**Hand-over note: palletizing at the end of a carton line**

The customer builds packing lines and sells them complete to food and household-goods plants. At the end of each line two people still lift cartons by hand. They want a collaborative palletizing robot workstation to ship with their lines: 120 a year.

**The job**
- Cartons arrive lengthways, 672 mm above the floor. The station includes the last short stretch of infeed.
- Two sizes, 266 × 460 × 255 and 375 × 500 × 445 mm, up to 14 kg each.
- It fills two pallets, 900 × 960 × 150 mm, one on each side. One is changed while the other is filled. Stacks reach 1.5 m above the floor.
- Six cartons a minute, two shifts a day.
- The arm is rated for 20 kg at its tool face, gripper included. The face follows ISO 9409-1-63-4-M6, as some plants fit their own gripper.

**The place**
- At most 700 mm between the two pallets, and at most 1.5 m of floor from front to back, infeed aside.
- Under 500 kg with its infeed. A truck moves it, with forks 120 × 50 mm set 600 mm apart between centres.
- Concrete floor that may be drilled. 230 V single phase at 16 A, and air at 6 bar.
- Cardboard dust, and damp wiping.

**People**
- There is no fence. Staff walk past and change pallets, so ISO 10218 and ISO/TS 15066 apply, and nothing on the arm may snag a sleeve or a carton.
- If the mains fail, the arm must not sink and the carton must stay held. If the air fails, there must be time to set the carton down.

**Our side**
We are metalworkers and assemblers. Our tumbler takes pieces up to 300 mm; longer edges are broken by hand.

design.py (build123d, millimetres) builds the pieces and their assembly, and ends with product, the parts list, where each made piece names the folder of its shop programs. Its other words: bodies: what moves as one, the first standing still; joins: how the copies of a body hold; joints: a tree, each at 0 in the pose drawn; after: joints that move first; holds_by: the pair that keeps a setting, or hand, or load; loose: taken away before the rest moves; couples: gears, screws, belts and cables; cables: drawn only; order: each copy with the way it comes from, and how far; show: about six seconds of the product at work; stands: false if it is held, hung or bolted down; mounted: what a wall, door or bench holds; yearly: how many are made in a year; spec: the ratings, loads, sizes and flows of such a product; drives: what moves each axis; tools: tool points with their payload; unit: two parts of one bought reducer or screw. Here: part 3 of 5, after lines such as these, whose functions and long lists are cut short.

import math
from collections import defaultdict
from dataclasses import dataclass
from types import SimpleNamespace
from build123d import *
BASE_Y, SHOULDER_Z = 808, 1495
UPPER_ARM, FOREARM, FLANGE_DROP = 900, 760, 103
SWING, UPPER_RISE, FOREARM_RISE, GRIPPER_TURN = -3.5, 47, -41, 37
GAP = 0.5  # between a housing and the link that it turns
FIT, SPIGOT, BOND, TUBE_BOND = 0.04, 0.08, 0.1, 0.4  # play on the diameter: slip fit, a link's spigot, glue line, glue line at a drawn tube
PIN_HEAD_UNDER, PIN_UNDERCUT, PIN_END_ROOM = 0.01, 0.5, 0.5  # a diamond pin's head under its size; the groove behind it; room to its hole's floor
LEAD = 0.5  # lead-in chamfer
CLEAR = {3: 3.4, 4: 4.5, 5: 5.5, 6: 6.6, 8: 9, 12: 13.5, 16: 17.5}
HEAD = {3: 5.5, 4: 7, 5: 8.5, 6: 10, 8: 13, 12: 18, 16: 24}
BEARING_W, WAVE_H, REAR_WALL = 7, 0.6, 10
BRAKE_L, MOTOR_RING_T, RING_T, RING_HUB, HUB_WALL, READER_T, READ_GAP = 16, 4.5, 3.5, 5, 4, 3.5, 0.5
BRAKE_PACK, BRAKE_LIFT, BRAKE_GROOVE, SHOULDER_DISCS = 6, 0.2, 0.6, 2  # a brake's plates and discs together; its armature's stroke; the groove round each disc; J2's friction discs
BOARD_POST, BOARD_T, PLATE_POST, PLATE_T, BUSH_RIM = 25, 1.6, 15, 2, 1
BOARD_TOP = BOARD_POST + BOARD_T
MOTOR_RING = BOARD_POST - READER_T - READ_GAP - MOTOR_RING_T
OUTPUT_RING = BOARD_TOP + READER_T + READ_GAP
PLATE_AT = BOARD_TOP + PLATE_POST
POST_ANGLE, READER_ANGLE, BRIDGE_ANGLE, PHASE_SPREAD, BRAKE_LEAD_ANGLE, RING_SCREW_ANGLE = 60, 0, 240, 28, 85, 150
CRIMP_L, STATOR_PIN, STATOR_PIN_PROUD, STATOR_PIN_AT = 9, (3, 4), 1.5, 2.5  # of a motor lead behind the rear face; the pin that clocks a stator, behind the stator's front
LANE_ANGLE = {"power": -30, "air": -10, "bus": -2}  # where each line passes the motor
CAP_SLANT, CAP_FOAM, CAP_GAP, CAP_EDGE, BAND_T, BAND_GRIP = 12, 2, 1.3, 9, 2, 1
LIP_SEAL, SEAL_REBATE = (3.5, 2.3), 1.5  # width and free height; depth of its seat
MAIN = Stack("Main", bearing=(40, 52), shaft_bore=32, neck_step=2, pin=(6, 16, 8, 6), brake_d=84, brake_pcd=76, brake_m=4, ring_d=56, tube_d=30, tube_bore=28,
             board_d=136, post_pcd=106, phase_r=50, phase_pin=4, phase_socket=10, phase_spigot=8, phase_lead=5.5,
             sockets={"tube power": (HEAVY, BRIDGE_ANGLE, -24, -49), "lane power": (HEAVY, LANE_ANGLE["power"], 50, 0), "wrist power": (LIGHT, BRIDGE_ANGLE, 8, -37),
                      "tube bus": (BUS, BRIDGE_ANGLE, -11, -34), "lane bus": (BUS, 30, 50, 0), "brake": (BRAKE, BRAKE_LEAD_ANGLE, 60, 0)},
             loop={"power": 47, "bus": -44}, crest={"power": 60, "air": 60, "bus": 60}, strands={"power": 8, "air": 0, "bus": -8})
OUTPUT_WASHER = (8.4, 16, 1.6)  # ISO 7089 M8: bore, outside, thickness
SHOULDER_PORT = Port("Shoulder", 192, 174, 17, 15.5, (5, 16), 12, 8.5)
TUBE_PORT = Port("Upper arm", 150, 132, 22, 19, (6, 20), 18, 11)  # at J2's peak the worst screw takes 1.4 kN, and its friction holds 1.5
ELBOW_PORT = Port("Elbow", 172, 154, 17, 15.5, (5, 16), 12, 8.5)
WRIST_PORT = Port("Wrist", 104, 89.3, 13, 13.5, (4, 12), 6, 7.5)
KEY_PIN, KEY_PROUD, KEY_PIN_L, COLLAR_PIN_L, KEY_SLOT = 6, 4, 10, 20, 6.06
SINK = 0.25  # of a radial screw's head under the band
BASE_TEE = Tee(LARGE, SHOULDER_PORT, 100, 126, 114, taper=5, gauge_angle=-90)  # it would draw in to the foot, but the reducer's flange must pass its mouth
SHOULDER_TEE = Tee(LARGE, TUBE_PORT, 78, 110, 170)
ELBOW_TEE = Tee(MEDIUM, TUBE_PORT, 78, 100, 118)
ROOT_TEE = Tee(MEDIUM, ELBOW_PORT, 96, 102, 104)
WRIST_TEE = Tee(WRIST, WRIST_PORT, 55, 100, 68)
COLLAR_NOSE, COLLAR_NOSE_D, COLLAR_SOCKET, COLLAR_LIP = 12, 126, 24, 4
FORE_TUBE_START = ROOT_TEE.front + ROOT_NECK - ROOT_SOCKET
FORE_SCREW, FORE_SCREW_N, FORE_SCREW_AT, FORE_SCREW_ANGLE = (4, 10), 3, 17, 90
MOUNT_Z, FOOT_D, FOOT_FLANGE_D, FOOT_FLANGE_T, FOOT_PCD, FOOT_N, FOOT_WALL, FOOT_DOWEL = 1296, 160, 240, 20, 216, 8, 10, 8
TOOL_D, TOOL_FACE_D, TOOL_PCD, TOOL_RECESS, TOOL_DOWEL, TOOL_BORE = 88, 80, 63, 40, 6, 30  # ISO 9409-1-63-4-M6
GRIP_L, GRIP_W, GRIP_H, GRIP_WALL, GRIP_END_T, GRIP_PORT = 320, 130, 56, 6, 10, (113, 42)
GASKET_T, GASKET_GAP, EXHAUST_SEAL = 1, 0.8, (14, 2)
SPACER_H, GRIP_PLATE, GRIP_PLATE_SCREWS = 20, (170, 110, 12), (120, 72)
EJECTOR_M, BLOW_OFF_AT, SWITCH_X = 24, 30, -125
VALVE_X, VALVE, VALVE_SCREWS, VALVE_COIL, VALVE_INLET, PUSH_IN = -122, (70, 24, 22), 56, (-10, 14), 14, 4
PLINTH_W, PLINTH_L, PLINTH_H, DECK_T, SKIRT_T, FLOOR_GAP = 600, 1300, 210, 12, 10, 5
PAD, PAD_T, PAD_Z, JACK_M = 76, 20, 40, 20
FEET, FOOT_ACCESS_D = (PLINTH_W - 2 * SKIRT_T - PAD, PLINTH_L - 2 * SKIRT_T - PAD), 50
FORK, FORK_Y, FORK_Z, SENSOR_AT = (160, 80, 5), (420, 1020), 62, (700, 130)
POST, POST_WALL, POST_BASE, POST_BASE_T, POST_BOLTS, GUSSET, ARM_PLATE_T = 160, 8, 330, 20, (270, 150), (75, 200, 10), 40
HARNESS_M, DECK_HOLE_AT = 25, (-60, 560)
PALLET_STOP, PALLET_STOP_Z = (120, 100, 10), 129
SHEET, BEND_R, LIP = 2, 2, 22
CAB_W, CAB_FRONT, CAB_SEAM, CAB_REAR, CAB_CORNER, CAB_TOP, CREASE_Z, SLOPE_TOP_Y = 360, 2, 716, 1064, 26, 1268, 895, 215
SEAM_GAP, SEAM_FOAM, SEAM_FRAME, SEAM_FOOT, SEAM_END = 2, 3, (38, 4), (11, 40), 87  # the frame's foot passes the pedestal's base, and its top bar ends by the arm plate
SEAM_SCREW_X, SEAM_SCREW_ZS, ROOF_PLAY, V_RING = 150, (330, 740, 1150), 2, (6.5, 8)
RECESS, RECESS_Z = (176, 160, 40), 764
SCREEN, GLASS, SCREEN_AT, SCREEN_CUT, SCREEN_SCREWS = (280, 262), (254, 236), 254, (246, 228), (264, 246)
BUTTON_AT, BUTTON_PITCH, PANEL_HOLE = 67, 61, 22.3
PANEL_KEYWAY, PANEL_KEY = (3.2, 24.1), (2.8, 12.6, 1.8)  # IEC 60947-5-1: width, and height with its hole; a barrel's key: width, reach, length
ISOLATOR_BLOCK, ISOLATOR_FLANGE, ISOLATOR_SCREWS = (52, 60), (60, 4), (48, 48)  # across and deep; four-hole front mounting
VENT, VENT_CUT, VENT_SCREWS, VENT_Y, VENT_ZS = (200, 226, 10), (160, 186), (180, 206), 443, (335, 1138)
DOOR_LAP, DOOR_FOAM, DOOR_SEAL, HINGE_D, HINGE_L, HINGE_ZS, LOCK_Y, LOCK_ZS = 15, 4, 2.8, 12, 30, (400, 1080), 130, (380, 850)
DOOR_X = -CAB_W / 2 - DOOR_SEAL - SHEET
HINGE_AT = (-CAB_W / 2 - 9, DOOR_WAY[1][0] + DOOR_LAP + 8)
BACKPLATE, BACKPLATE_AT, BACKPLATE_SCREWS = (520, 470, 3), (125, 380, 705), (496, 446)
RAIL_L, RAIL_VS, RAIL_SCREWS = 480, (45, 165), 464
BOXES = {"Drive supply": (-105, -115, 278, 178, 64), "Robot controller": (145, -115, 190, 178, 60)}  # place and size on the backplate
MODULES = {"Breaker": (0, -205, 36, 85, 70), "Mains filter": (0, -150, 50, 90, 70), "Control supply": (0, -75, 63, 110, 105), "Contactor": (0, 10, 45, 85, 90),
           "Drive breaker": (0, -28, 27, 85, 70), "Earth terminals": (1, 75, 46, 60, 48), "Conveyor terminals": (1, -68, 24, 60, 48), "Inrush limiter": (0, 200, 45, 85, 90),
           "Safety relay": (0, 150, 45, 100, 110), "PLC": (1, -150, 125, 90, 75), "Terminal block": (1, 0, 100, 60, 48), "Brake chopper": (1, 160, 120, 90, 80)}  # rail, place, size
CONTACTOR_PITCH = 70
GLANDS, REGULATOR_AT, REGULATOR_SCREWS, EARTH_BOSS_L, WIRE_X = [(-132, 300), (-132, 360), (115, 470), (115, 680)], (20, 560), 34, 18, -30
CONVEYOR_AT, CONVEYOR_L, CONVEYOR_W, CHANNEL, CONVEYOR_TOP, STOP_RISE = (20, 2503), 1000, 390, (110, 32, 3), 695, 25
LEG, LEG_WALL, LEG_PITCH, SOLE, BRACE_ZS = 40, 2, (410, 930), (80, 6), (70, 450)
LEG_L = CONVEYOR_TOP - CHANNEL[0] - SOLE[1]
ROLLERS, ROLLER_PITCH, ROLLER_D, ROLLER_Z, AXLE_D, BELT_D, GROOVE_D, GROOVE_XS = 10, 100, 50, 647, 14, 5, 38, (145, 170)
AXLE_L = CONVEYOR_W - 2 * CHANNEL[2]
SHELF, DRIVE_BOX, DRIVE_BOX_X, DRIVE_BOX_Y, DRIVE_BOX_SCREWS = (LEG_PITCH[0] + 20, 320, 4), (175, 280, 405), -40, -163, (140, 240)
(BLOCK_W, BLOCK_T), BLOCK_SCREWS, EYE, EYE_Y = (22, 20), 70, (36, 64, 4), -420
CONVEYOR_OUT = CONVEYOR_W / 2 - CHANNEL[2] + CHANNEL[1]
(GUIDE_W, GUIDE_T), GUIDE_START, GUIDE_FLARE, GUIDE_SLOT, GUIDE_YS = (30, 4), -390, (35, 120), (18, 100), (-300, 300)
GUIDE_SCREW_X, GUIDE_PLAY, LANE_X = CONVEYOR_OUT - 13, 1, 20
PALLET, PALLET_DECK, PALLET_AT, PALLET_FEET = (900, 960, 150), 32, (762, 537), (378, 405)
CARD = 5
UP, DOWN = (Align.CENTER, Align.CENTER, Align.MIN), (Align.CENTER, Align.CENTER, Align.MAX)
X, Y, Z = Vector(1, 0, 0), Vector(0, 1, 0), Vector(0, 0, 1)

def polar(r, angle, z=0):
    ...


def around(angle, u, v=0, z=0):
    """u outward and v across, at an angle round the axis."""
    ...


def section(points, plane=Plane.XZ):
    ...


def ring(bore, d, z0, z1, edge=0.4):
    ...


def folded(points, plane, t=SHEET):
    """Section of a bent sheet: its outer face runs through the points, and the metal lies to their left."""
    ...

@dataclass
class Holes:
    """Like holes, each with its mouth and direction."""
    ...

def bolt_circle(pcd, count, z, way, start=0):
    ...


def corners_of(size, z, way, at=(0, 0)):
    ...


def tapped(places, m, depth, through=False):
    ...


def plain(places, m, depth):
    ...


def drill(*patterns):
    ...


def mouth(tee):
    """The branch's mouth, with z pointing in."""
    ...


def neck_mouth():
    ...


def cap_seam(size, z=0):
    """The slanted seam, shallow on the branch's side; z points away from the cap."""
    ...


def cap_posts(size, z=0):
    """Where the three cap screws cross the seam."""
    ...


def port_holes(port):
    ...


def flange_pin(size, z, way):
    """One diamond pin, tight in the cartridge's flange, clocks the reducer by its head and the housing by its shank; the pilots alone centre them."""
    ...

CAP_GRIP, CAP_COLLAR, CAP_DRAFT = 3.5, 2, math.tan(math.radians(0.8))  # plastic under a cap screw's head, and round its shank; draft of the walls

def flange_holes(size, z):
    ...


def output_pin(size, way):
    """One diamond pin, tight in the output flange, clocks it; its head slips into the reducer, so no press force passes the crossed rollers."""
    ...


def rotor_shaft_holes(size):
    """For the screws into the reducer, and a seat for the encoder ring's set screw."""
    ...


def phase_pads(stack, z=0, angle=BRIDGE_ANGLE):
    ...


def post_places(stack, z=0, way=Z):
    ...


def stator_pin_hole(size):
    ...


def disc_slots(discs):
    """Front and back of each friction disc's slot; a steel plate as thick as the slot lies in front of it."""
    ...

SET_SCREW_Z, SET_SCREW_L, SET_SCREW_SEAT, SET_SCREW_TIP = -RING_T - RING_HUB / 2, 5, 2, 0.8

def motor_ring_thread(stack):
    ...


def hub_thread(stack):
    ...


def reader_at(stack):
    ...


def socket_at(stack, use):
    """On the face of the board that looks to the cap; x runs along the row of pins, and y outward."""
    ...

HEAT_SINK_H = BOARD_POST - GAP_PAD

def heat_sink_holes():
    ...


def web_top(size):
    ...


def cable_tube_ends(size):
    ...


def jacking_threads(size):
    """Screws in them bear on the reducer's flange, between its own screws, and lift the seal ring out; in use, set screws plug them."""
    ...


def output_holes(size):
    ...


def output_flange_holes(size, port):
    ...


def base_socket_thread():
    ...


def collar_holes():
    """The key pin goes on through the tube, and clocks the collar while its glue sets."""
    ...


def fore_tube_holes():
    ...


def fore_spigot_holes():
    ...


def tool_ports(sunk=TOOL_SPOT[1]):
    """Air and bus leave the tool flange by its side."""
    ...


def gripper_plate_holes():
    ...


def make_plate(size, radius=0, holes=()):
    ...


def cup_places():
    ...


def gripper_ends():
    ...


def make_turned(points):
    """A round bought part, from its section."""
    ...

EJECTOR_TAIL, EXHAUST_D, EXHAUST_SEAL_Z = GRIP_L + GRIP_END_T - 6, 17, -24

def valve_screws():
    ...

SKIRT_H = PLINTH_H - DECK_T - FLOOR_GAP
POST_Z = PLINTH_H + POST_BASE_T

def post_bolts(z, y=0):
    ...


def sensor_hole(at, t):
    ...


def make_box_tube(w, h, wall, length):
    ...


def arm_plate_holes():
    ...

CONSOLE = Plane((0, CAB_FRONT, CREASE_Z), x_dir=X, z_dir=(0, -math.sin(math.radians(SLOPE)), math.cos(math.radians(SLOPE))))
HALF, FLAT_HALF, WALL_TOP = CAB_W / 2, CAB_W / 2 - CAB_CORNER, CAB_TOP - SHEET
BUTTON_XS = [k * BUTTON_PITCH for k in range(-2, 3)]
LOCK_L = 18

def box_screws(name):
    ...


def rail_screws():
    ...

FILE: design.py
def make_rail_module(name):
    """Two latches hook it on the rail; its terminals lie in the two steps beside its face."""
    w, h, depth = MODULES[name][2:]
    half = [(17.5, 7.5), (17.5, 6.5), (17, 6.5), (17.8, 3), (19.3, 3), (19.3, 16), (21, 16), (21, 3), (h / 2, 3), (h / 2, depth - 15), (h / 2 - 18, depth - 15), (h / 2 - 18, depth)]
    with BuildPart() as module:
        extrude(section(half + [(-u, v) for u, v in half[::-1]], Plane.YZ), amount=w / 2, both=True)
        with Locations((0, 0, depth - 15)):
            with GridLocations(11, h - 10, w // 11, 2):
                Box(6, 5, 4, mode=Mode.SUBTRACT)
    return module.part


def box_threads(name):
    w, h = BOXES[name][2:4]
    return tapped(corners_of((w - 40, h - 40), 0, Z), 4, 7)


def make_box_unit(name):
    w, h, depth = BOXES[name][2:]
    with BuildPart() as unit:
        Box(w, h, depth, align=UP)
        with Locations((0, -20, depth)):
            with GridLocations(14, 0, w // 16, 1):
                Box(5, h - 80, 4, mode=Mode.SUBTRACT)  # cooling slots
        drill(box_threads(name))
    return unit.part


BOSS_L = HALF - SHEET - BACKPLATE_AT[0]


def boss_thread(depth):
    return tapped([(Vector(0, 0, 0), -Z)], 6, depth)


def make_weld_boss(length, thread_depth):
    with BuildPart() as boss:
        Cylinder(7, length, align=DOWN)
        drill(boss_thread(thread_depth))
    return boss.part


CRIMP = Vector(22, 0, 2.8)  # where the wire enters a ring terminal


def make_ring_terminal():
    with BuildPart() as terminal:
        with BuildSketch():
            Circle(6)
            Rectangle(14, 4, align=(Align.MIN, Align.CENTER))
            Circle(3.25, mode=Mode.SUBTRACT)
        extrude(amount=1)
        with Locations(Plane(CRIMP, z_dir=X)):
            Cylinder(CRIMP.Z - 0.1, 11, align=DOWN)
    return terminal.part


def screen_threads():
    return Holes(corners_of(SCREEN_SCREWS, 0, Z), 3.3, 5.5, 4, 5)


def make_screen_case():
    with BuildPart() as case:
        with BuildSketch():
            RectangleRounded(*SCREEN, 8)
        extrude(amount=8)
        chamfer(case.edges().group_by(Axis.Z)[-1], 2)
        Box(SCREEN_CUT[0] - 3, SCREEN_CUT[1] - 3, 45, align=DOWN)
        with BuildSketch(Plane.XY.offset(6.5)):
            RectangleRounded(GLASS[0] + 3, GLASS[1] + 3, 11.5)
        extrude(amount=2, mode=Mode.SUBTRACT)
        drill(screen_threads())
    return case.part


def make_screen_glass():
    with BuildPart() as glass:
        with BuildSketch():
            RectangleRounded(*GLASS, 10)
        extrude(amount=1.5)
        with Locations((0, 0, 1.5)):
            Box(SCREEN[0] - 64, SCREEN[1] - 70, 0.6, mode=Mode.SUBTRACT)  # the display area
    return glass.part


BARREL, STEM = [(11, 0), (11, -14, LEAD), (0, -14)], 8  # of every 22 mm panel control
STOP_TRAVEL = 5


def make_push_button():
    return make_turned([(0, 3.5), (7.5, 3.5, 0.8), (7.5, 1), (9, 1), (9, 3), (12.5, 3, 1.5), (12.5, 0), *BARREL[:2], (9, -14), (9, -34, 1), (0, -34)])


def panel_key():
    """Under the bezel of a control that is turned; it lies in the panel's keyway."""
    Box(*PANEL_KEY, align=(Align.CENTER, Align.MIN, Align.MAX))


def make_stop_collar():
    with BuildPart() as collar:
        revolve(section([(0, 12), (15, 12, 1.5), (15, 0), *BARREL]), Axis.Z)
        panel_key()
        with Locations((0, 0, 12)):
            Hole(STEM + 0.1, 12 + STOP_TRAVEL)
    return collar.part


def make_stop_head():
    with BuildPart() as head:
        revolve(section([(0, 1), (STEM, 1), (STEM, 12 + STOP_TRAVEL), (20, 12 + STOP_TRAVEL, 1), (20, 32), (0, 32)]), Axis.Z)
        fillet(head.edges().group_by(Axis.Z)[-1], 7)
    return head.part


def make_key_switch():
    with BuildPart() as switch:
        revolve(section([(0, 20), (10, 20, 1), (10, 12), (14, 12, 2), (14, 0), *BARREL]), Axis.Z)
        panel_key()
        with BuildSketch(Plane.YZ):  # the key
            with Locations((0, 22)):
                Rectangle(8, 12)
            with Locations((0, 36)):
                RectangleRounded(22, 20, 7)
            with Locations((0, 40)):
                Circle(2.5, mode=Mode.SUBTRACT)
        extrude(amount=1.2, both=True)
    return switch.part


def make_switch_block(w, h, depth):
    with BuildPart() as block:
        Box(w, h, depth, align=DOWN)
        chamfer(block.edges().filter_by(Axis.Z), 3)
        Hole(11, 13)
    return block.part


def isolator_screws():
    return corners_of(ISOLATOR_SCREWS, -ISOLATOR_FLANGE[1], Z)


def make_isolator_body():
    """It slips onto the plate's spigot. Four screws pass its flange and the tray into the plate, and take the knob's torque."""
    (w, depth), (flange, t) = ISOLATOR_BLOCK, ISOLATOR_FLANGE
    with BuildPart() as body:
        Box(w, w, depth, align=DOWN)
        chamfer(body.edges().filter_by(Axis.Z), 10)
        Box(flange, flange, t, align=DOWN)
        Hole(PANEL_HOLE / 2, 13)
        drill(plain(isolator_screws(), 3, t))
    return body.part


def isolator_threads():
    return Holes(corners_of(ISOLATOR_SCREWS, 0, Z), 2.5, 7.5, 3, 7)


def make_isolator_plate():
    with BuildPart() as plate:
        with BuildSketch():
            RectangleRounded(64, 68, 6)
        extrude(amount=10)
        chamfer(plate.edges().group_by(Axis.Z)[-1], 1.5)
        with BuildSketch(Plane.XY.offset(10)):  # the legend field lies inside a raised rim
            RectangleRounded(56, 60, 3)
            Circle(25, mode=Mode.SUBTRACT)
        extrude(amount=-1, mode=Mode.SUBTRACT)
        revolve(section([(0, 0), *BARREL]), Axis.Z)
        with Locations((0, 0, 10)):
            Hole(STEM + 0.1, 9)
        drill(isolator_threads())
    return plate.part


def make_isolator_knob():
    with BuildPart() as knob:
        revolve(section([(0, 2), (STEM, 2), (STEM, 10), (25, 10), (24, 24, 2), (0, 24)]), Axis.Z)
        with BuildSketch(Plane.XY.offset(24)):
            SlotOverall(50, 13, rotation=90)
        extrude(amount=14)
    return knob.part


def make_nut(m, flats, height):
    with BuildPart() as nut:
        with BuildSketch():
            RegularPolygon(flats / 2, 6, major_radius=False)
            Circle(m / 2, mode=Mode.SUBTRACT)
        extrude(amount=height)
    return nut.part


def vent_threads():
    return Holes(corners_of(VENT_SCREWS, 0, Z), 3.3, 9, 4, 8.8)

def make_vent(fan):
    w, h, t = VENT
    with BuildPart() as vent:
        Box(w, h, t, align=UP)
        chamfer(vent.edges().group_by(Axis.Z)[-1], 2)
        Box(VENT_CUT[0] - 3, VENT_CUT[1] - 3, 18, align=DOWN)
        with BuildSketch(Plane.YZ):  # the louvres open downward
            with Locations((5, 0)):
                with GridLocations(12, 0, 16, 1):
                    Polygon((-5.5, t), (-0.5, 2), (6.5, 2), (1.5, t), align=None)
        extrude(amount=w / 2 - 14, both=True, mode=Mode.SUBTRACT)
        with Locations((0, 0, 3)):
            Box(VENT_CUT[0] - 12, VENT_CUT[1] - 12, 18, align=DOWN, mode=Mode.SUBTRACT)  # room for the filter mat
        if fan:
            with Locations((0, 0, -18)):
                Box(120, 120, 38, align=DOWN)
        Cylinder(57, 60, align=DOWN, mode=Mode.SUBTRACT)
        if fan:
            with Locations((0, 0, -56)):
                Cylinder(24, 32, align=UP)
                Box(118, 6, 4, align=UP)
                Box(6, 118, 4, align=UP)
        drill(vent_threads())
    return vent.part


def make_gland(m, bore, height, thread_l):
    with BuildPart() as gland:
        with BuildSketch():
            RegularPolygon(m / 2 + 2.5, 6, major_radius=False)
        extrude(amount=7)
        revolve(section([(0, height), (m / 2 + 2, height, 3), (m / 2 + 2, 0), (m / 2, 0), (m / 2, -thread_l, LEAD), (0, -thread_l)]), Axis.Z)
        Hole(bore / 2, 2 * height)
    return gland.part


def make_plug():
    return make_turned([(0, 0), (8, 0), (15, 12), (15, 35), (26, 50), (26, 92), (21.75, 92), (21.75, 128), (19, 128), (19, 98), (0, 98)])


def regulator_threads():
    return tapped([(Vector(k * REGULATOR_SCREWS / 2, 0, 0), Z) for k in (-1, 1)], 6, 12)


def make_regulator():
    with BuildPart() as unit:
        Box(52, 46, 52, align=UP)
        with Locations(Pos(0, 0, 28) * Rot(-90, 0, 0)):
            add(make_turned([(0, 75), (16, 75, 3), (16, 45), (20, 23), (21, -23), (21, -95, 8), (5, -95), (5, -110), (0, -110)]))  # knob and bowl
        with Locations((0, 0, 52)):
            Cylinder(20, 16, align=UP)  # gauge with pressure switch
        with Locations((41, 0, 28)):
            Box(30, 40, 40)  # lock-out valve
        with Locations(Plane((41, 20, 28), z_dir=Y)):
            Cylinder(12, 22, align=UP)  # its knob
        with Locations(Plane((56, 0, 28), z_dir=X)):
            Cylinder(5, 24, align=UP)  # nipple for the workshop's air
        drill(regulator_threads())
    return unit.part


# ---- Conveyor, pallets and cartons ----
ROLLER_YS = [(k - (ROLLERS - 1) / 2) * ROLLER_PITCH for k in range(ROLLERS)]
BLOCK_X, RAIL_MID = CONVEYOR_OUT - BLOCK_W / 2, CONVEYOR_TOP - CHANNEL[0] / 2
RAIL_BLOCK = (BLOCK_W, CHANNEL[0] - 2 * CHANNEL[2], BLOCK_T)


def make_conveyor_rail():
    web, low = AXLE_L / 2, CONVEYOR_TOP - CHANNEL[0]
    with BuildPart() as rail:
        extrude(folded([(CONVEYOR_OUT, CONVEYOR_TOP), (web, CONVEYOR_TOP), (web, low), (CONVEYOR_OUT, low)], Plane.XZ, CHANNEL[2]), amount=CONVEYOR_L / 2, both=True)
        drill(plain([(Vector(web, y, ROLLER_Z), X) for y in ROLLER_YS], 8, CHANNEL[2]), plain([(Vector(GUIDE_SCREW_X, y, CONVEYOR_TOP), -Z) for y in GUIDE_YS], 6, CHANNEL[2]))
    return rail.part


def make_conveyor_end():
    """The cartons' stop; its top edge is turned outward."""
    half = CHANNEL[0] / 2
    with BuildPart() as end:
        extrude(folded([(-half, 0), (half + STOP_RISE, 0), (half + STOP_RISE, CHANNEL[1])], Plane.YZ, CHANNEL[2]), amount=CONVEYOR_OUT, both=True)
        drill(plain(corners_of((2 * BLOCK_X, BLOCK_SCREWS), CHANNEL[2], -Z), 8, CHANNEL[2]))
    return end.part


def make_side_guide():
    """It lies on a rail, with its guiding edge on x = 0 and its entry flared; the slots set the lane for either carton."""
    (out, run), (near, far), knee = GUIDE_FLARE, GUIDE_SLOT, CONVEYOR_L / 2
    with BuildPart() as guide:
        with BuildSketch() as shape:
            Polygon((0, GUIDE_START), (GUIDE_W, GUIDE_START), (GUIDE_W, knee), (GUIDE_W + out, knee + run), (out, knee + run), (0, knee), align=None)
            with Locations(*[(0, y) for y in GUIDE_YS]):
                Rectangle(far + 12, GUIDE_W, align=(Align.MIN, Align.CENTER))
            fillet(shape.vertices(), 6)
            with Locations(*[((near + far) / 2, y) for y in GUIDE_YS]):
                SlotCenterToCenter(far - near, CLEAR[6], mode=Mode.SUBTRACT)
        extrude(amount=GUIDE_T)
    return guide.part


def block_holes():
    return [tapped([(Vector(0, k * BLOCK_SCREWS / 2, BLOCK_T), -Z) for k in (-1, 1)], 8, BLOCK_T, True)]


def make_corner_block():
    return make_plate(RAIL_BLOCK, 3.5, block_holes())


def make_leg():
    return make_box_tube(LEG, LEG, LEG_WALL, LEG_L)


def make_brace(pitch):
    return make_box_tube(LEG, LEG, LEG_WALL, pitch - LEG)


def make_sole():
    """A drain under the leg, and two holes beside it for M8 floor anchors."""
    return make_plate((SOLE[0], SOLE[0], SOLE[1]), 8, [plain([(Z * SOLE[1], -Z), *bolt_circle(SOLE[0], 2, SOLE[1], -Z, 45)], 8, SOLE[1])])


def make_shelf():
    return make_plate(SHELF, 5, [plain(corners_of(DRIVE_BOX_SCREWS, SHELF[2], -Z, (DRIVE_BOX_X, 0)), 6, SHELF[2])])


def eye_holes():
    return [sensor_hole(Vector(0, EYE[1] / 2 - EYE[0] / 2, EYE[2]), EYE[2])]


def make_sensor_bracket():
    return make_plate(EYE, 2, eye_holes())


BOX_GLANDS = [(Vector(0, -DRIVE_BOX[1] / 2 - 16, 56), -Y), *[(Vector(-DRIVE_BOX[0] / 2 - 16, k * 40, 296), -X) for k in (-1, 1)]]  # supply, sensor, motor


def drive_box_threads():
    return tapped(corners_of(DRIVE_BOX_SCREWS, 0, Z), 6, 10)


def make_drive_box():
    with BuildPart() as box:
        Box(*DRIVE_BOX, align=UP)
        chamfer(box.edges().filter_by(Axis.Z), 2)
        with Locations((0, 0, DRIVE_BOX[2])):
            Box(DRIVE_BOX[0] + 4, DRIVE_BOX[1] + 4, 40, align=DOWN)  # lid
        for at, way in BOX_GLANDS:
            with Locations(Plane(at, z_dir=way)):
                Cylinder(9, 16, align=DOWN)
        drill(drive_box_threads())
    return box.part


def make_roller():
    r, end, root = ROLLER_D / 2, AXLE_L / 2 - 4, GROOVE_D / 2
    with BuildPart() as roller:
        revolve(ring(AXLE_D + 0.1, ROLLER_D, -end, end, 1), Axis.Z)
        with BuildSketch(Plane.XZ):
            with Locations(*[(r + BELT_D / 2, z) for z in GROOVE_XS]):
                SlotOverall(2 * (r - root) + BELT_D, BELT_D + 0.4)
        revolve(axis=Axis.Z, mode=Mode.SUBTRACT)
    return roller.part


def axle_threads():
    return tapped([(Z * k * AXLE_L / 2, Z * -k) for k in (-1, 1)], 8, 16)


def make_axle():
    with BuildPart() as axle:
        Cylinder(AXLE_D / 2, AXLE_L)
        drill(axle_threads())
    return axle.part


def make_belt():
    with BuildPart() as belt:
        with BuildSketch(mode=Mode.PRIVATE) as loop:
            SlotCenterToCenter(ROLLER_PITCH, GROOVE_D + BELT_D)
        path = loop.sketch.wire()
        with BuildSketch(Plane(path @ 0, z_dir=path % 0)):
            Circle(BELT_D / 2)
        sweep(path=path)
    return belt.part


def make_pallet():
    """Nine hollow feet under a deck with four fields of diamond lattice."""
    w, length, h = PALLET
    with BuildSketch() as field:
        for shift in (0, 1):
            with GridLocations(96, 130, 5 - shift, 5 - shift):
                Polygon((-42, 0), (0, -57), (42, 0), (0, 57), align=None)
        Rectangle(PALLET_FEET[0] - 110, PALLET_FEET[1] - 30, mode=Mode.INTERSECT)
        Rectangle(8, length, mode=Mode.SUBTRACT)
    with BuildPart() as foot:
        with BuildSketch():
            RectangleRounded(80, 88, 28)
        extrude(amount=h - 1, taper=-6)
    with BuildPart() as pallet:
        with BuildSketch(Plane.XY.offset(h - PALLET_DECK)):
            RectangleRounded(w, length, 35)
            with GridLocations(*PALLET_FEET, 2, 2):
                add(field.sketch, mode=Mode.SUBTRACT)
        extrude(amount=PALLET_DECK)
        with GridLocations(*PALLET_FEET, 3, 3):
            add(foot.part)
        with Locations((0, 0, 25)):
            with GridLocations(*PALLET_FEET, 3, 3):
                add(foot.part, mode=Mode.SUBTRACT)
    return pallet.part


def make_carton(size):
    with BuildPart() as carton:
        Box(*size, align=UP)
        chamfer(carton.edges(), 3)
        with Locations((0, 0, CARD)):
            Box(*[v - 2 * CARD for v in size], align=UP, mode=Mode.SUBTRACT)
        with Locations((0, 0, size[2])):
            Box(3, size[1], 3, mode=Mode.SUBTRACT)  # where the flaps meet
    return carton.part


# ---- Standard fasteners ----
# In arm and gripper, cap screws are of grade 12.9 and the others 10.9; they and the locks' screws are set with threadlocker.
# Those through the plastic caps go in dry, and have a nylon patch.
KEY = {3: 2.5, 4: 3, 5: 4, 6: 5, 8: 6, 12: 10, 16: 14}


def make_screw(standard, m, length):
    r, shank = m / 2, [(m / 2, -length, 0.1 * m), (0, -length)]
    top, head = {"ISO4762": (m, [(HEAD[m] / 2, m, 0.1 * m), (HEAD[m] / 2, 0), (r, 0)]), "ISO10642": (0, [(1.12 * m, 0), (r, -0.62 * m)]),
                 "ISO7380": (0.55 * m, [(0.45 * m, 0.55 * m), (0.78 * m, 0.3 * m), (0.88 * m, 0.08 * m), (0.88 * m, 0), (r, 0)])}[standard]
    with BuildPart() as screw:
        revolve(section([(0, top), *head, *shank]), Axis.Z)
        with BuildSketch(Plane.XY.offset(top)):
            RegularPolygon(KEY[m] / 2 if standard == "ISO4762" else KEY[m] * 0.4, 6, major_radius=False)
        extrude(amount=-0.4 * m, mode=Mode.SUBTRACT)
    return screw.part


def make_set_screw(m, length):
    with BuildPart() as screw:
        revolve(section([(0, 0), (m / 2, 0), (m / 2, -length, (m - SET_SCREW_TIP) / 2), (0, -length)]), Axis.Z)
        with BuildSketch():
            RegularPolygon(m / 4, 6, major_radius=False)
        extrude(amount=-0.4 * m, mode=Mode.SUBTRACT)
    return screw.part


def make_standoff(length):
    with BuildPart() as standoff:
        with BuildSketch():
            RegularPolygon(2.75, 6, major_radius=False)
        extrude(amount=length)
        Cylinder(1.5, 6, align=DOWN)
        with Locations((0, 0, length)):
            Hole(1.5, 7)
    return standoff.part


def make_dowel(d, length):
    return make_turned([(0, 0), (d / 2, 0, 0.1 * d), (d / 2, length, 0.1 * d), (0, length)])


def make_diamond_pin(d, length, head_d, head_l):
    """A round shank, an undercut, and a g6 head. The head is relieved along x, toward the round dowel or the pilot, so that their distance needn't be exact."""
    r, neck, land, shank = d / 2, 0.45 * d, (head_d - PIN_HEAD_UNDER) / 2, length - head_l
    with BuildPart() as pin:
        revolve(section([(0, 0), (r, 0, 0.1 * d), (r, shank - PIN_UNDERCUT), (neck, shank - PIN_UNDERCUT), (neck, shank), (land, shank), (land, length, 0.1 * head_d), (0, length)]), Axis.Z)
        with BuildSketch(Plane.XY.offset(shank)):
            Circle(head_d)
            Polygon((0.4 * head_d, 0), (0, 0.65 * head_d), (-0.4 * head_d, 0), (0, -0.65 * head_d), align=None, mode=Mode.SUBTRACT)
        extrude(amount=head_l, mode=Mode.SUBTRACT)
    return pin.part


# ---- Where each copy stands, what holds it, and the order of assembly ----
PLACES, BODIES, JOINS, FASTENERS, DOWELS, WHERE = defaultdict(list), defaultdict(list, base=[]), [], {}, {}, {}


def put(piece, body, *places):
    names = [f"{piece}-{len(PLACES[piece]) + k + 1}" for k in range(len(places))]
    PLACES[piece] += places
    BODIES[body] += names
    WHERE.update(zip(names, places))
    return names


def join(how, these, those):
    JOINS.extend([a, b, how] for a in these for b in those)


def way_of(place, way=Z):
    return (place * Pos(way)).position - place.position


def step(copies, way=None, travel=300):
    return [{"put": copies}] if way is None else [{"put": copies, "from": way, "travel": travel}]


def group(name, steps, way=None, travel=300):
    return [{"group": name, "steps": steps}] + step(["@" + name], way, travel)


def along_axes(copies, travel, sign=1):
    """Each copy comes in along its own axis; those that point alike go in together."""
    ways = defaultdict(list)
    for name in copies:
        ways[tuple(round(sign * v, 5) + 0.0 for v in way_of(WHERE[name]))].append(name)
    return [s for way, names in ways.items() for s in step(names, way, travel)]


def screws(standard, m, length, body, frame, places, sunk=0, well=0):
    piece = {"ISO4762": "Cap", "ISO10642": "Countersunk", "ISO7380": "Button"}[standard] + f" screw M{m}x{length}"
    FASTENERS[piece] = (standard, m, length)
    return along_axes(put(piece, body, *[frame * seat for seat in Holes(places, m, length).seats(sunk)]), length + well + 5)


def from_the_side(steps, middle):
    """Screws under an overhang are brought in level, toward the middle, and then dropped into their holes."""
    def outward(name):
        way = WHERE[name].position - middle
        return Vector(way.X, way.Y).normalized() * 400
    return [{"put": [name], "path": [Z * s["travel"], outward(name)]} for s in steps for name in s["put"]]


def frame_at(origin, x_dir, z_dir):
    return Location(Plane(origin, x_dir=x_dir, z_dir=z_dir))


FLIP, HERE = Rot(180, 0, 0), Location()
ACROSS, AHEAD = polar(1, SWING), polar(1, SWING + 90)
UPPER_WAY, FORE_WAY = [AHEAD * math.cos(math.radians(a)) + Z * math.sin(math.radians(a)) for a in (UPPER_RISE, FOREARM_RISE)]
WRIST_STEP = WRIST_TEE.front + GAP + WRIST_TEE.reach
SHOULDER = Vector(0, BASE_Y, SHOULDER_Z)
UPPER_START = SHOULDER + ACROSS * (BASE_TEE.reach + GAP + SHOULDER_TEE.front)
ELBOW = UPPER_START + UPPER_WAY * UPPER_ARM
FORE_START = ELBOW - ACROSS * (ELBOW_TEE.front + GAP + ROOT_TEE.reach)
WRIST_1 = FORE_START + FORE_WAY * FOREARM
WRIST_2 = WRIST_1 + ACROSS * WRIST_STEP
WRIST_3 = WRIST_2 + AHEAD * WRIST_STEP
TOOL_POINT = WRIST_3 - Z * FLANGE_DROP
ROOT, GRIPPER = frame_at(FORE_START, ACROSS, FORE_WAY), Pos(TOOL_POINT) * Rot(0, 0, GRIPPER_TURN)


def axis_of(name, tee, housing, frame, body, driven, flange, brake=None, discs=1, hub_angle=200):
    """body carries the housing, driven the output flange. At hub_angle a straight driver reaches the encoder's set screw: over the cap's seam, or in J1 through the branch."""
    size, drive = tee.size, frame * Pos(0, 0, tee.seat)
    return SimpleNamespace(name=name, tee=tee, size=size, housing=housing, frame=frame, drive=drive, rear=drive * Pos(0, 0, size.rear_z), body=body, driven=driven, flange=flange,
                           brake=brake or size.stack.name, discs=discs, hub_angle=hub_angle, hub=drive * Rot(0, 0, hub_angle))


J1 = axis_of("J1", BASE_TEE, "Base housing", frame_at(SHOULDER, ACROSS, -Z), "shoulder", "base", "Foot", brake="Base", hub_angle=0)
J2 = axis_of("J2", SHOULDER_TEE, "Shoulder housing", frame_at(UPPER_START, UPPER_WAY, -ACROSS), "upper arm", "shoulder", "Large output flange", brake="Shoulder", discs=SHOULDER_DISCS)
J3 = axis_of("J3", ELBOW_TEE, "Elbow housing", frame_at(ELBOW, -UPPER_WAY, -ACROSS), "upper arm", "forearm", "Elbow output flange")
J4 = axis_of("J4", WRIST_TEE, "Wrist housing", frame_at(WRIST_1, -FORE_WAY, ACROSS), "forearm", "wrist 1", "Wrist output flange")
J5 = axis_of("J5", WRIST_TEE, "Wrist housing", frame_at(WRIST_2, -ACROSS, AHEAD), "wrist 1", "wrist 2", "Wrist output flange")
J6 = axis_of("J6", WRIST_TEE, "Wrist housing", frame_at(WRIST_3, -AHEAD, -Z), "wrist 2", "tool", "Tool flange")
AXES = [J1, J2, J3, J4, J5, J6]
J1.output = frame_at(J1.drive.position, X, -Z)
J6.output = frame_at(J6.drive.position, way_of(GRIPPER, -X), -Z)
for j, frame, tee in ((J2, J1.frame, BASE_TEE), (J3, ROOT, ROOT_TEE), (J4, J5.frame, WRIST_TEE), (J5, J6.frame, WRIST_TEE)):
    j.output, j.port = frame * mouth(tee) * Pos(0, 0, -j.size.seam - GAP), tee.port
BASE_SOCKET = J1.output * base_socket_thread().seats()[0]
AIR_PORT, TOOL_SOCKET = [J6.output * frame_at(at, x_dir, -way) for (at, way), x_dir in zip(tool_ports(), (Y, X))]


def dowels(d, length, body, frame, places, proud, into):
    """Each is pressed into its hole until it stands so far proud."""
    piece = f"Dowel {d}x{length}"
    DOWELS[piece] = (d, length)
    pins = put(piece, body, *[frame * seat for seat in Holes(places, d, length).seats(length - proud)])
    join("press", pins, into)
    return along_axes(pins, length + 5)


def diamond_pin(stack, body, frame, places, into):
    """It is pressed in up to its shoulder, with its relieved sides toward the joint's axis and away from it."""
    (_, length, _, head), ((at, way),) = stack.pin, places
    pin = put(f"{stack.name} diamond pin", body, frame * frame_at(at + way * (length - head), (at.X, at.Y), -way))
    join("press", pin, into)
    return along_axes(pin, length + 5)


def set_screws(body, frame, holes, seated=False):
    """Flush, or screwed in until the cone seats in the shaft's hole."""
    sunk = holes.tap_depth + (FIT + SET_SCREW_SEAT - SET_SCREW_TIP) / 2 - SET_SCREW_L if seated else 0
    return along_axes(put(f"Set screw M3x{SET_SCREW_L}", body, *[frame * seat for seat in holes.seats(sunk)]), round(sunk) + 10)


def close_cap(tee, frame, body):
    size, back = tee.size, way_of(frame, -Z)
    gasket = put(f"{size.name} cap gasket", body, frame * Location(cap_seam(size, -tee.back)) * Pos(0, 0, -CAP_FOAM))
    cap = put(f"{size.name} cap", body, frame * Pos(0, 0, -tee.back))
    return step(gasket, back, 80) + step(cap, back, 80) + screws("ISO4762", size.cap_m, 12, body, frame, cap_posts(size, -tee.back), -CAP_GRIP, 1.5 * size.cap_h)


def build_drive(j):
    """Reducer, motor and brake, from the reducer rearward."""
    size, stack, name, body, rotor, rear = j.size, j.size.stack, j.size.name, j.body, f"{j.name} rotor", j.rear
    front, back, bearing_at = way_of(j.frame), way_of(j.frame, -Z), j.drive * Pos(0, 0, size.bearing_z - BEARING_W)
    case, j.out, j.input = put(f"{name} reducer housing", body, j.drive), put(f"{name} reducer output", j.driven, j.output), put(f"{name} reducer input", rotor, j.drive)
    shaft, j.rotor = put(f"{name} rotor shaft", rotor, j.drive), put(f"{name} rotor", rotor, j.drive)
    cartridge, j.stator, windings = [put(f"{name} {piece}", body, j.drive) for piece in ("cartridge", "stator", "windings")]
    sockets = put(f"{stack.name} phase socket", body, *[rear * Pos(at) for at in phase_pads(stack)])
    washer = put(f"{stack.name} wave washer", body, bearing_at * Pos(0, 0, -WAVE_H))
    outer, inner = put(f"{stack.name} bearing outer ring", body, bearing_at), put(f"{stack.name} bearing inner ring", rotor, bearing_at)
    brake, hub = put(f"{j.brake} brake", body, rear), put(f"{stack.name} brake hub", rotor, rear)
    discs = put(f"{j.brake} brake disc", rotor, *[rear * Pos(0, 0, sum(slot) / 2) for slot in disc_slots(j.discs)])
    ring_at, pin_sunk = rear * Pos(0, 0, -MOTOR_RING), (size.sleeve_rear_d - size.motor_d) / 2 + STATOR_PIN_PROUD
    motor_ring, pin = put(f"{stack.name} motor encoder ring", rotor, ring_at), put("Stator pin", body, j.drive * stator_pin_hole(size).seats(pin_sunk)[0])
    posts = put(f"Standoff M3x{BOARD_POST}", body, *[rear * Pos(at) * FLIP for at, _ in post_places(stack)])
    join("glue", j.rotor, shaft)
    join("press", inner + hub, shaft)
    join("press", pin, cartridge)
    join("press", j.stator, cartridge)
    join("glue", sockets, cartridge)
    motor = (step(cartridge) + along_axes(pin, 15) + step(j.stator + windings, front, 120) + step(sockets, back, 40) + step(washer, front, 120)
             + diamond_pin(stack, body, j.drive, flange_pin(size, 0, -Z), cartridge))
    return (step(case + j.out + j.input)
            + group(f"{j.name} shaft", step(shaft) + step(j.rotor, back, 100), back, 100) + screws("ISO4762", *size.input_screw, rotor, j.drive, rotor_shaft_holes(size)[0].places)
            + step(outer + inner, back, 60) + group(f"{j.name} motor", motor, back, 150)
            + step(hub, back, 60) + step(brake + discs, back, 60) + screws("ISO4762", stack.brake_m, 25, body, rear, bolt_circle(stack.brake_pcd, 3, -BRAKE_L, Z))
            + step(motor_ring, back, 30) + set_screws(rotor, ring_at, motor_ring_thread(stack), seated=True) + step(posts, back, 40))


def fit_board(j):
    """From the cap's side: the heat sink, if the bridge needs one, then the board, whose three pins plug the motor in."""
    stack, body, rear, front, back, steps = j.size.stack, j.body, j.rear, way_of(j.frame), way_of(j.frame, -Z), []
    if stack is MAIN:
        under = rear * Rot(0, 0, BRIDGE_ANGLE) * FLIP
        sink, pad = put("Heat sink", body, under), put("Gap pad", body, under * Pos(0, 0, HEAT_SINK_H))
        join("glue", pad, sink)
        steps = step(sink, back, 120) + screws("ISO10642", 3, 30, body, under, heat_sink_holes()[1].places, SINK) + step(pad, back, 120)
    board = put(f"{stack.name} driver board", body, rear * Pos(0, 0, -BOARD_POST) * FLIP)
    readers = put("Encoder reader", body, *[rear * Pos(reader_at(stack) - Z * depth) * turn for depth, turn in ((BOARD_POST, HERE), (BOARD_TOP, FLIP))])
    pins = put(f"{stack.name} phase pin", body, *[rear * Pos(at) for at in phase_pads(stack, -BOARD_POST)])
    sockets = [name for use, (connector, *_) in stack.sockets.items() for name in put(f"{connector.name} socket", body, rear * socket_at(stack, use))]
    posts = put(f"Standoff M3x{PLATE_POST}", body, *[rear * Pos(at) * FLIP for at, _ in post_places(stack, -BOARD_TOP)])
    join("solder", readers + pins + sockets, board)
    return steps + group(f"{j.name} board", step(board) + step(readers[:1] + pins, front, 20) + step(readers[1:] + sockets, back, 20), back, 120) + step(posts, back, 30)


def screw_output(j):
    """J2's screws go in with their washers on them."""
    holes, washers, raised = output_holes(j.size), [], 0
    if j is J2:
        washers, raised = put("Output washer", j.driven, *[j.output * seat for seat in holes.seats()]), OUTPUT_WASHER[2]
    return along_axes(washers, 10) + screws("ISO4762", *j.size.output_screw, j.driven, j.output, holes.places, -raised)


def build_joint(j):
    """The drive is slid into its housing, and closed from both ends; the cap stays off until the harness is in."""
    size, stack, name, body, rear, front, back = j.size, j.size.stack, j.size.name, j.body, j.rear, way_of(j.frame), way_of(j.frame, -Z)
    drive, ring_at = build_drive(j), j.hub * Pos(0, 0, size.rear_z - OUTPUT_RING)
    output_ring = put(f"{stack.name} output encoder ring", j.driven, ring_at)
    plate, bush = [put(f"{stack.name} {piece}", body, rear * Pos(0, 0, -PLATE_AT - PLATE_T)) for piece in ("cable plate", "tube bush")]
    j.shell, seal = put(j.housing, body, j.frame), put(f"{name} seal ring", body, j.drive)
    lip = put(f"{name} lip seal", body, j.drive * Pos(0, 0, size.seam - SEAL_REBATE))
    j.carrier, tube = put(j.flange, j.driven, j.output), put(f"{name} cable tube", j.driven, j.hub)
    sleeves = put(f"{stack.name} edge sleeve", j.driven, *[j.hub * Pos(0, 0, z) * turn for z, turn in ((cable_tube_ends(size)[0], FLIP), (web_top(size), HERE))])
    join("snap", bush, plate)
    join("press", seal, j.shell)
    join("glue", j.carrier, tube)
    join("glue", sleeves, tube)
    flange = step(j.carrier) + diamond_pin(stack, j.driven, j.output, output_pin(size, Z), j.carrier) + step(tube, back, 60) + along_axes(sleeves, 50)
    if j.flange.endswith("output flange"):
        flange += dowels(KEY_PIN, KEY_PIN_L, j.driven, j.output, output_flange_holes(size, j.port)[-1].places, KEY_PROUD, j.carrier)
    return (step(j.shell) + group(f"{j.name} drive", drive, front, 220) + screws("ISO4762", *size.flange_screw, body, j.drive, flange_holes(size, size.flange_t)) + fit_board(j)
            + step(seal, front, 30) + set_screws(body, j.drive, jacking_threads(size)) + step(lip, front, 30) + group(f"{j.name} flange", flange, front, 220)
            + screw_output(j) + step(output_ring, back, 80) + set_screws(j.driven, ring_at, hub_thread(stack), seated=True)
            + group(f"{j.name} plate", step(plate) + step(bush, back, 20), back, 80) + screws("ISO4762", 3, 8, body, rear, post_places(stack, -PLATE_AT - PLATE_T)))


def elbow_at(stack):
    return around(BRIDGE_ANGLE, stack.strands["air"], 0, -stack.crest["air"])


def plug_in(j):
    """Each length of harness is plugged in at both ends, with the links joined; then the cap goes on."""
    stack, back, spare = j.size.stack, way_of(j.frame, -Z), "tube power" if j.name in ("J3", "J6") else "wrist power"
    plugs = [name for use, (connector, *_) in stack.sockets.items() if use != spare for name in put(f"{connector.name} plug", j.body, j.rear * socket_at(stack, use))]
    elbow = put("Rotary air elbow", j.body, j.rear * Pos(elbow_at(stack)) * Rot(0, 0, LANE_ANGLE["air"]))
    return step(plugs, back, 100) + step(elbow, back, 80) + close_cap(j.tee, j.frame, j.body)


def close_port(port, frame, body):
    """Radial screws, and the band that is stretched over them."""  # a band is a closed ring, slipped on first and rolled into place
    return screws("ISO10642", *port.screw, body, frame, port_holes(port).places, SINK) + [{"put": put(f"{port.name} band", body, frame), "in_place": "opened"}]


BAR_TOP = -SPACER_H - GRIP_PLATE[2]
BAR, VALVE_AT = GRIPPER * Pos(0, 0, BAR_TOP - GRIP_H / 2), GRIPPER * Pos(VALVE_X, GRIP_PLATE_SCREWS[1] / 2, BAR_TOP)
END_FACES = [BAR * end * Pos(0, 0, GASKET_GAP + GRIP_END_T) for end in gripper_ends()]


def build_gripper():
    slot, along = GRIP_PLATE_SCREWS[1] / 2, way_of(GRIPPER, X)
    plate_screws = corners_of(GRIP_PLATE_SCREWS, -SPACER_H, -Z)
    dowel = put("Tool dowel", "tool", GRIPPER * Pos(0, TOOL_PCD / 2, -8))
    join("press", dowel, J6.carrier)
    nut_spots = sorted([(at.X, at.Y) for at, _ in plate_screws] + [(VALVE_X + at.X, slot) for at, _ in valve_screws()])
    steps = step(put("Gripper profile", "tool", BAR))
    for x, y in nut_spots:
        steps += step(put("Slot nut", "tool", GRIPPER * Pos(x, y, BAR_TOP - 7.5)), along, GRIP_L + 20)
    for end, face, piece, beside in zip(gripper_ends(), END_FACES, ("Ejector", "Silencer"), ("Blow-off fitting", "Port plug")):
        steps += along_axes(put("Gripper gasket", "tool", BAR * end), 20) + along_axes(put("Gripper end", "tool", BAR * end * Pos(0, 0, GASKET_GAP)), 20)
        steps += screws("ISO7380", 5, 20, "tool", face, corners_of(GRIP_PORT, 0, -Z)) + along_axes(put(beside, "tool", face * Pos(-BLOW_OFF_AT, 0)), 20)
        if piece == "Ejector":
            steps += along_axes(put(piece, "tool", face), GRIP_L + 40)
        else:
            steps += group("silencer", step(put(piece, "tool", face)) + [{"put": put("Exhaust O-ring", "tool", face * Pos(0, 0, EXHAUST_SEAL_Z)), "in_place": "opened"}], along, 50)
    cups = put("Suction cup", "tool", *[BAR * Pos(at) for at, _ in cup_places()])
    steps += step(cups, -Z, 30) + step(put("Vacuum switch", "tool", GRIPPER * Pos(SWITCH_X, 0, BAR_TOP)), Z, 50)
    steps += step(put("Vacuum valve", "tool", VALVE_AT), Z, 50) + screws("ISO4762", 6, 30, "tool", VALVE_AT, valve_screws())
    return (step(dowel, -Z, 30) + step(put("Gripper spacer", "tool", GRIPPER), -Z, 30) + step(put("Gripper plate", "tool", GRIPPER * Pos(0, 0, BAR_TOP)), -Z, 30)
            + screws("ISO10642", 6, 45, "tool", GRIPPER * Pos(0, 0, BAR_TOP), gripper_plate_holes()[0].places, 0.18)
            + group("gripper", steps, -Z, 80) + from_the_side(screws("ISO4762", 6, 20, "tool", GRIPPER, plate_screws), TOOL_POINT)
            + along_axes(put("Tool plug", "tool", TOOL_SOCKET), 20))

def build_arm():
    for j in AXES:
        j.steps = build_joint(j)
    ends = [j.frame * mouth(j.tee) for j in (J2, J3)]
    collars, upper = put("Tube collar", "upper arm", *ends), put("Upper arm tube", "upper arm", ends[0] * Pos(0, 0, COLLAR_SOCKET) * FLIP)
    root, fore = put("Forearm root", "forearm", ROOT), put("Forearm tube", "forearm", ROOT * Pos(0, 0, FORE_TUBE_START))
    spigot_at = J4.frame * mouth(WRIST_TEE)
    spigot = put("Forearm spigot", "forearm", spigot_at)
    join("glue", collars, upper)
    join("glue", root + spigot, fore)
    tube = step(upper)
    for collar, end, way in zip(collars, ends, (-UPPER_WAY, UPPER_WAY)):
        tube += step([collar], way, 60) + dowels(KEY_PIN, COLLAR_PIN_L, "upper arm", end, collar_holes()[1].places, KEY_PROUD, [collar])
    keyed_tube = step(fore) + dowels(KEY_PIN, KEY_PIN_L, "forearm", WHERE[fore[0]], fore_tube_holes()[1].places, KEY_PROUD, fore)
    keyed_tube += step(spigot, FORE_WAY, 60) + screws("ISO10642", *FORE_SCREW, "forearm", WHERE[fore[0]], fore_tube_holes()[2].places, SINK)
    keyed_tube += dowels(KEY_PIN, KEY_PIN_L, "forearm", spigot_at, fore_spigot_holes()[1].places, KEY_PROUD, spigot)
    steps = J1.steps + along_axes(put("Base socket", "base", BASE_SOCKET), 40) + group("J2", J2.steps, ACROSS) + close_port(SHOULDER_PORT, J1.frame * mouth(BASE_TEE), "shoulder")
    steps += group("upper tube", tube, UPPER_WAY) + close_port(TUBE_PORT, ends[0], "upper arm")
    steps += group("J3", J3.steps, UPPER_WAY) + close_port(TUBE_PORT, ends[1], "upper arm")
    steps += group("forearm", step(root) + group("forearm tube", keyed_tube, FORE_WAY) + close_port(WRIST_PORT, ROOT * neck_mouth(), "forearm"), -ACROSS)
    steps += close_port(ELBOW_PORT, ROOT * mouth(ROOT_TEE), "forearm")
    for j in (J4, J5, J6):
        steps += group(j.name, j.steps, way_of(j.frame, -X), 150) + close_port(WRIST_PORT, j.frame * mouth(WRIST_TEE), j.body)
    steps += along_axes(put("Tool air port", "tool", AIR_PORT) + put("Tool socket", "tool", TOOL_SOCKET), 20)
    return steps + [s for j in AXES for s in plug_in(j)] + close_cap(ROOT_TEE, ROOT, "forearm")


def weld(steps, base, *parts):
    """Welds each (copies, way in) to the copies of base."""
    for copies, way in parts:
        join("weld", copies, base)
        steps += step(copies, way)
    return steps


EARTHS = {"console": frame_at((HALF - SHEET - EARTH_BOSS_L, 610, 400), -Y, -X), "door": frame_at((DOOR_X + SHEET + EARTH_BOSS_L, 580, 1050), -Z, X),
          "shroud": frame_at((-40, CAB_REAR - SHEET - EARTH_BOSS_L, 700), -X, -Y), "pedestal": frame_at((0, BASE_Y - POST / 2 - EARTH_BOSS_L, 600), Z, -Y),
          "plinth": frame_at((WIRE_X, 480, PLINTH_H + EARTH_BOSS_L), -Y, Z)}


def earth_point(name, onto, body="base"):
    """A bare boss of its own on each painted weldment, with the earth wire's ring under a screw."""
    at = EARTHS[name]
    steps = weld([], onto, (put("Earth boss", body, at), way_of(at))) + along_axes(put("Ring terminal", body, at), 10)
    return steps + screws("ISO4762", 6, 12, body, at, boss_thread(12.5).places, -1)


def build_plinth():
    deck = put("Plinth deck", "base", Pos(0, 0, PLINTH_H - DECK_T))
    sides = put("Plinth side", "base", *[frame_at((x, 0, FLOOR_GAP), Y, X) for x in (-PLINTH_W / 2, PLINTH_W / 2 - SKIRT_T)])
    ends = put("Plinth end", "base", *[frame_at((0, y, FLOOR_GAP + SKIRT_H / 2), X, -Y) for y in (SKIRT_T, PLINTH_L)])
    forks = put("Fork tube", "base", *[frame_at((SKIRT_T - PLINTH_W / 2, y, FORK_Z), Y, X) for y in FORK_Y])
    feet = [at for at, _ in corners_of(FEET, 0, Z, (0, PLINTH_L / 2))]
    pads = put("Foot pad", "base", *[Pos(at + Z * PAD_Z) for at in feet])
    doubler = put("Deck doubler", "base", Pos(0, BASE_Y, PLINTH_H - DECK_T - POST_BASE_T))
    steps = weld(step(deck), deck, (doubler, -Z), (sides, -Z), (ends, -Z))
    join("weld", ends + forks, sides)
    for side, k in zip(sides, (-1, 1)):
        stop = frame_at((k * PLINTH_W / 2, PALLET_AT[1] + PALLET[1] / 2, PALLET_STOP_Z + PALLET_STOP[2] * (k < 0)), X * k, Z * k)
        steps = weld(steps, [side], (put("Pallet stop", "base", stop), X * k))
    for k, pad in enumerate(pads):
        join("weld", [pad], [sides[k // 2], ends[k % 2]])
    steps += step(forks, -Z) + step(pads, -Z) + step(put("Levelling foot", "base", *[Pos(at) for at in feet]), -Z, 130)
    steps += step(put("Foot lock nut", "base", *[Pos(at + Z * (PAD_Z + PAD_T)) for at in feet]), Z, 200)
    steps += earth_point("plinth", deck) + step(put("Harness gland", "base", Pos(*DECK_HOLE_AT, PLINTH_H)), Z, 30)
    return steps + along_axes(put("Sensor", "base", *[frame_at((k * PLINTH_W / 2, *SENSOR_AT), Y, X * k) for k in (-1, 1)]), 70)


def build_pedestal():
    middle = Pos(0, BASE_Y, 0)
    base, post = put("Pedestal base", "base", middle * Pos(0, 0, PLINTH_H)), put("Pedestal tube", "base", middle * Pos(0, 0, POST_Z))
    plate = put("Arm plate", "base", middle * Pos(0, 0, MOUNT_Z - ARM_PLATE_T))
    gussets = put("Gusset", "base", *[middle * Rot(0, 0, 90 * k) * frame_at((POST / 2, GUSSET[2] / 2, POST_Z), X, -Y) for k in range(4)])
    pins = [put(piece, "base", middle * frame_at(at + Z * (MOUNT_Z - ARM_PLATE_T - 10), (at.X, at.Y), Z))[0] for piece, (at, _) in zip(("Foot dowel", "Foot diamond pin"), arm_plate_holes()[1].places)]
    join("weld", gussets, base)
    join("press", pins, plate)
    steps = weld(step(post), post, (base, -Z), (gussets, Z), (plate, Z)) + earth_point("pedestal", post) + step(pins, Z, 30)
    return group("pedestal", steps, Z) + screws("ISO4762", 16, 50, "base", middle, post_bolts(POST_Z))


PANEL = frame_at(BACKPLATE_AT, -Y, -X)
PANEL_FACE = PANEL * Pos(0, 0, BACKPLATE[2])
ISOLATOR = frame_at((0, CAB_FRONT + RECESS[2], RECESS_Z), X, -Y)
CONTROLS = [Location(CONSOLE) * Pos(x, BUTTON_AT) for x in BUTTON_XS]
LOCKS = [frame_at((DOOR_X, LOCK_Y, z), -Y, -X) for z in LOCK_ZS]
VENTS = [frame_at((HALF, VENT_Y, z), Y, X) for z in VENT_ZS]
INSIDE = Pos(0, 0, -SHEET)


def build_backplate():
    steps = step(put("Backplate", "base", PANEL))
    for name, (u, v, *_) in BOXES.items():
        steps += step(put(name, "base", PANEL_FACE * Pos(u, v)), -X, 100) + screws("ISO4762", 4, 8, "base", PANEL, box_screws(name))
    rails = put("DIN rail", "base", *[PANEL_FACE * Pos(0, v) for v in RAIL_VS])
    steps += step(rails, -X, 100) + screws("ISO7380", 4, 10, "base", PANEL_FACE, rail_screws(), -1)
    steps += step(put("Rail nut", "base", *[PANEL * Pos(at) * FLIP for at, _ in rail_screws()]), X, 20)
    for name, (rail, u, *_) in MODULES.items():
        for shift in (0, CONTACTOR_PITCH)[:1 + (name == "Contactor")]:
            module = put(name, "base", PANEL_FACE * Pos(u + shift, RAIL_VS[rail]))
            join("snap", module, [rails[rail]])
            steps += step(module, -X, 150)
    return group("backplate", steps, -X, 400) + screws("ISO4762", 6, 16, "base", PANEL_FACE, corners_of(BACKPLATE_SCREWS, 0, -Z))


def build_door():
    door, gasket = put("Door", "door", HERE), put("Door gasket", "door", HERE)
    join("glue", gasket, door)
    steps = weld(step(door), door, (put("Hinge socket", "door", *[Pos(*HINGE_AT, z) for z in HINGE_ZS]), -X), (put("Door frame", "door", HERE), X))
    steps += earth_point("door", door, "door") + step(gasket, X, 30)
    for k, at in enumerate(LOCKS, 1):
        steps += step(put("Lock barrel", "door", at) + put("Lock spindle", f"lock {k}", at), -X, 40) + step(put("Panel nut", "door", at * INSIDE * FLIP), X, 40)
    steps = [{"group": "door", "steps": steps}, {"put": ["@door"], "path": [[0, 0, 24], [-80, 0, 0]]}]
    for k, at in enumerate(LOCKS, 1):
        steps += step(put("Lock tongue", f"lock {k}", at), X, 30) + screws("ISO7380", 5, 8, f"lock {k}", at, [(Z * (-LOCK_L - 3.1), Z)])
    return steps


def across_seam(y, t):
    """The right-hand and the left-hand place of a flat piece that lies from y to y + t."""
    return [frame_at((0, y + t, 0), X, -Y), frame_at((0, y, 0), -X, Y)]


def seam_screws(y):
    return [(Vector(k * SEAM_SCREW_X, y, z), Y) for k in (1, -1) for z in SEAM_SCREW_ZS]


def frame_seam(y, walls, roof, way, piece):
    """A frame in each wall's end; behind each of its holes a spacer or a nut is welded on."""
    t, count, steps = SEAM_FRAME[1], len(SEAM_SCREW_ZS), []
    frames, behind_holes = put("Seam frame", "base", *across_seam(y, t)), put(piece, "base", *[frame_at(at, X, Y) for at, _ in seam_screws(y + t)])
    for k, (frame, wall) in enumerate(zip(frames, walls)):
        steps = weld(weld(steps, [wall] + roof, ([frame], way)), [frame], (behind_holes[k * count:(k + 1) * count], Y))
    return frames, steps
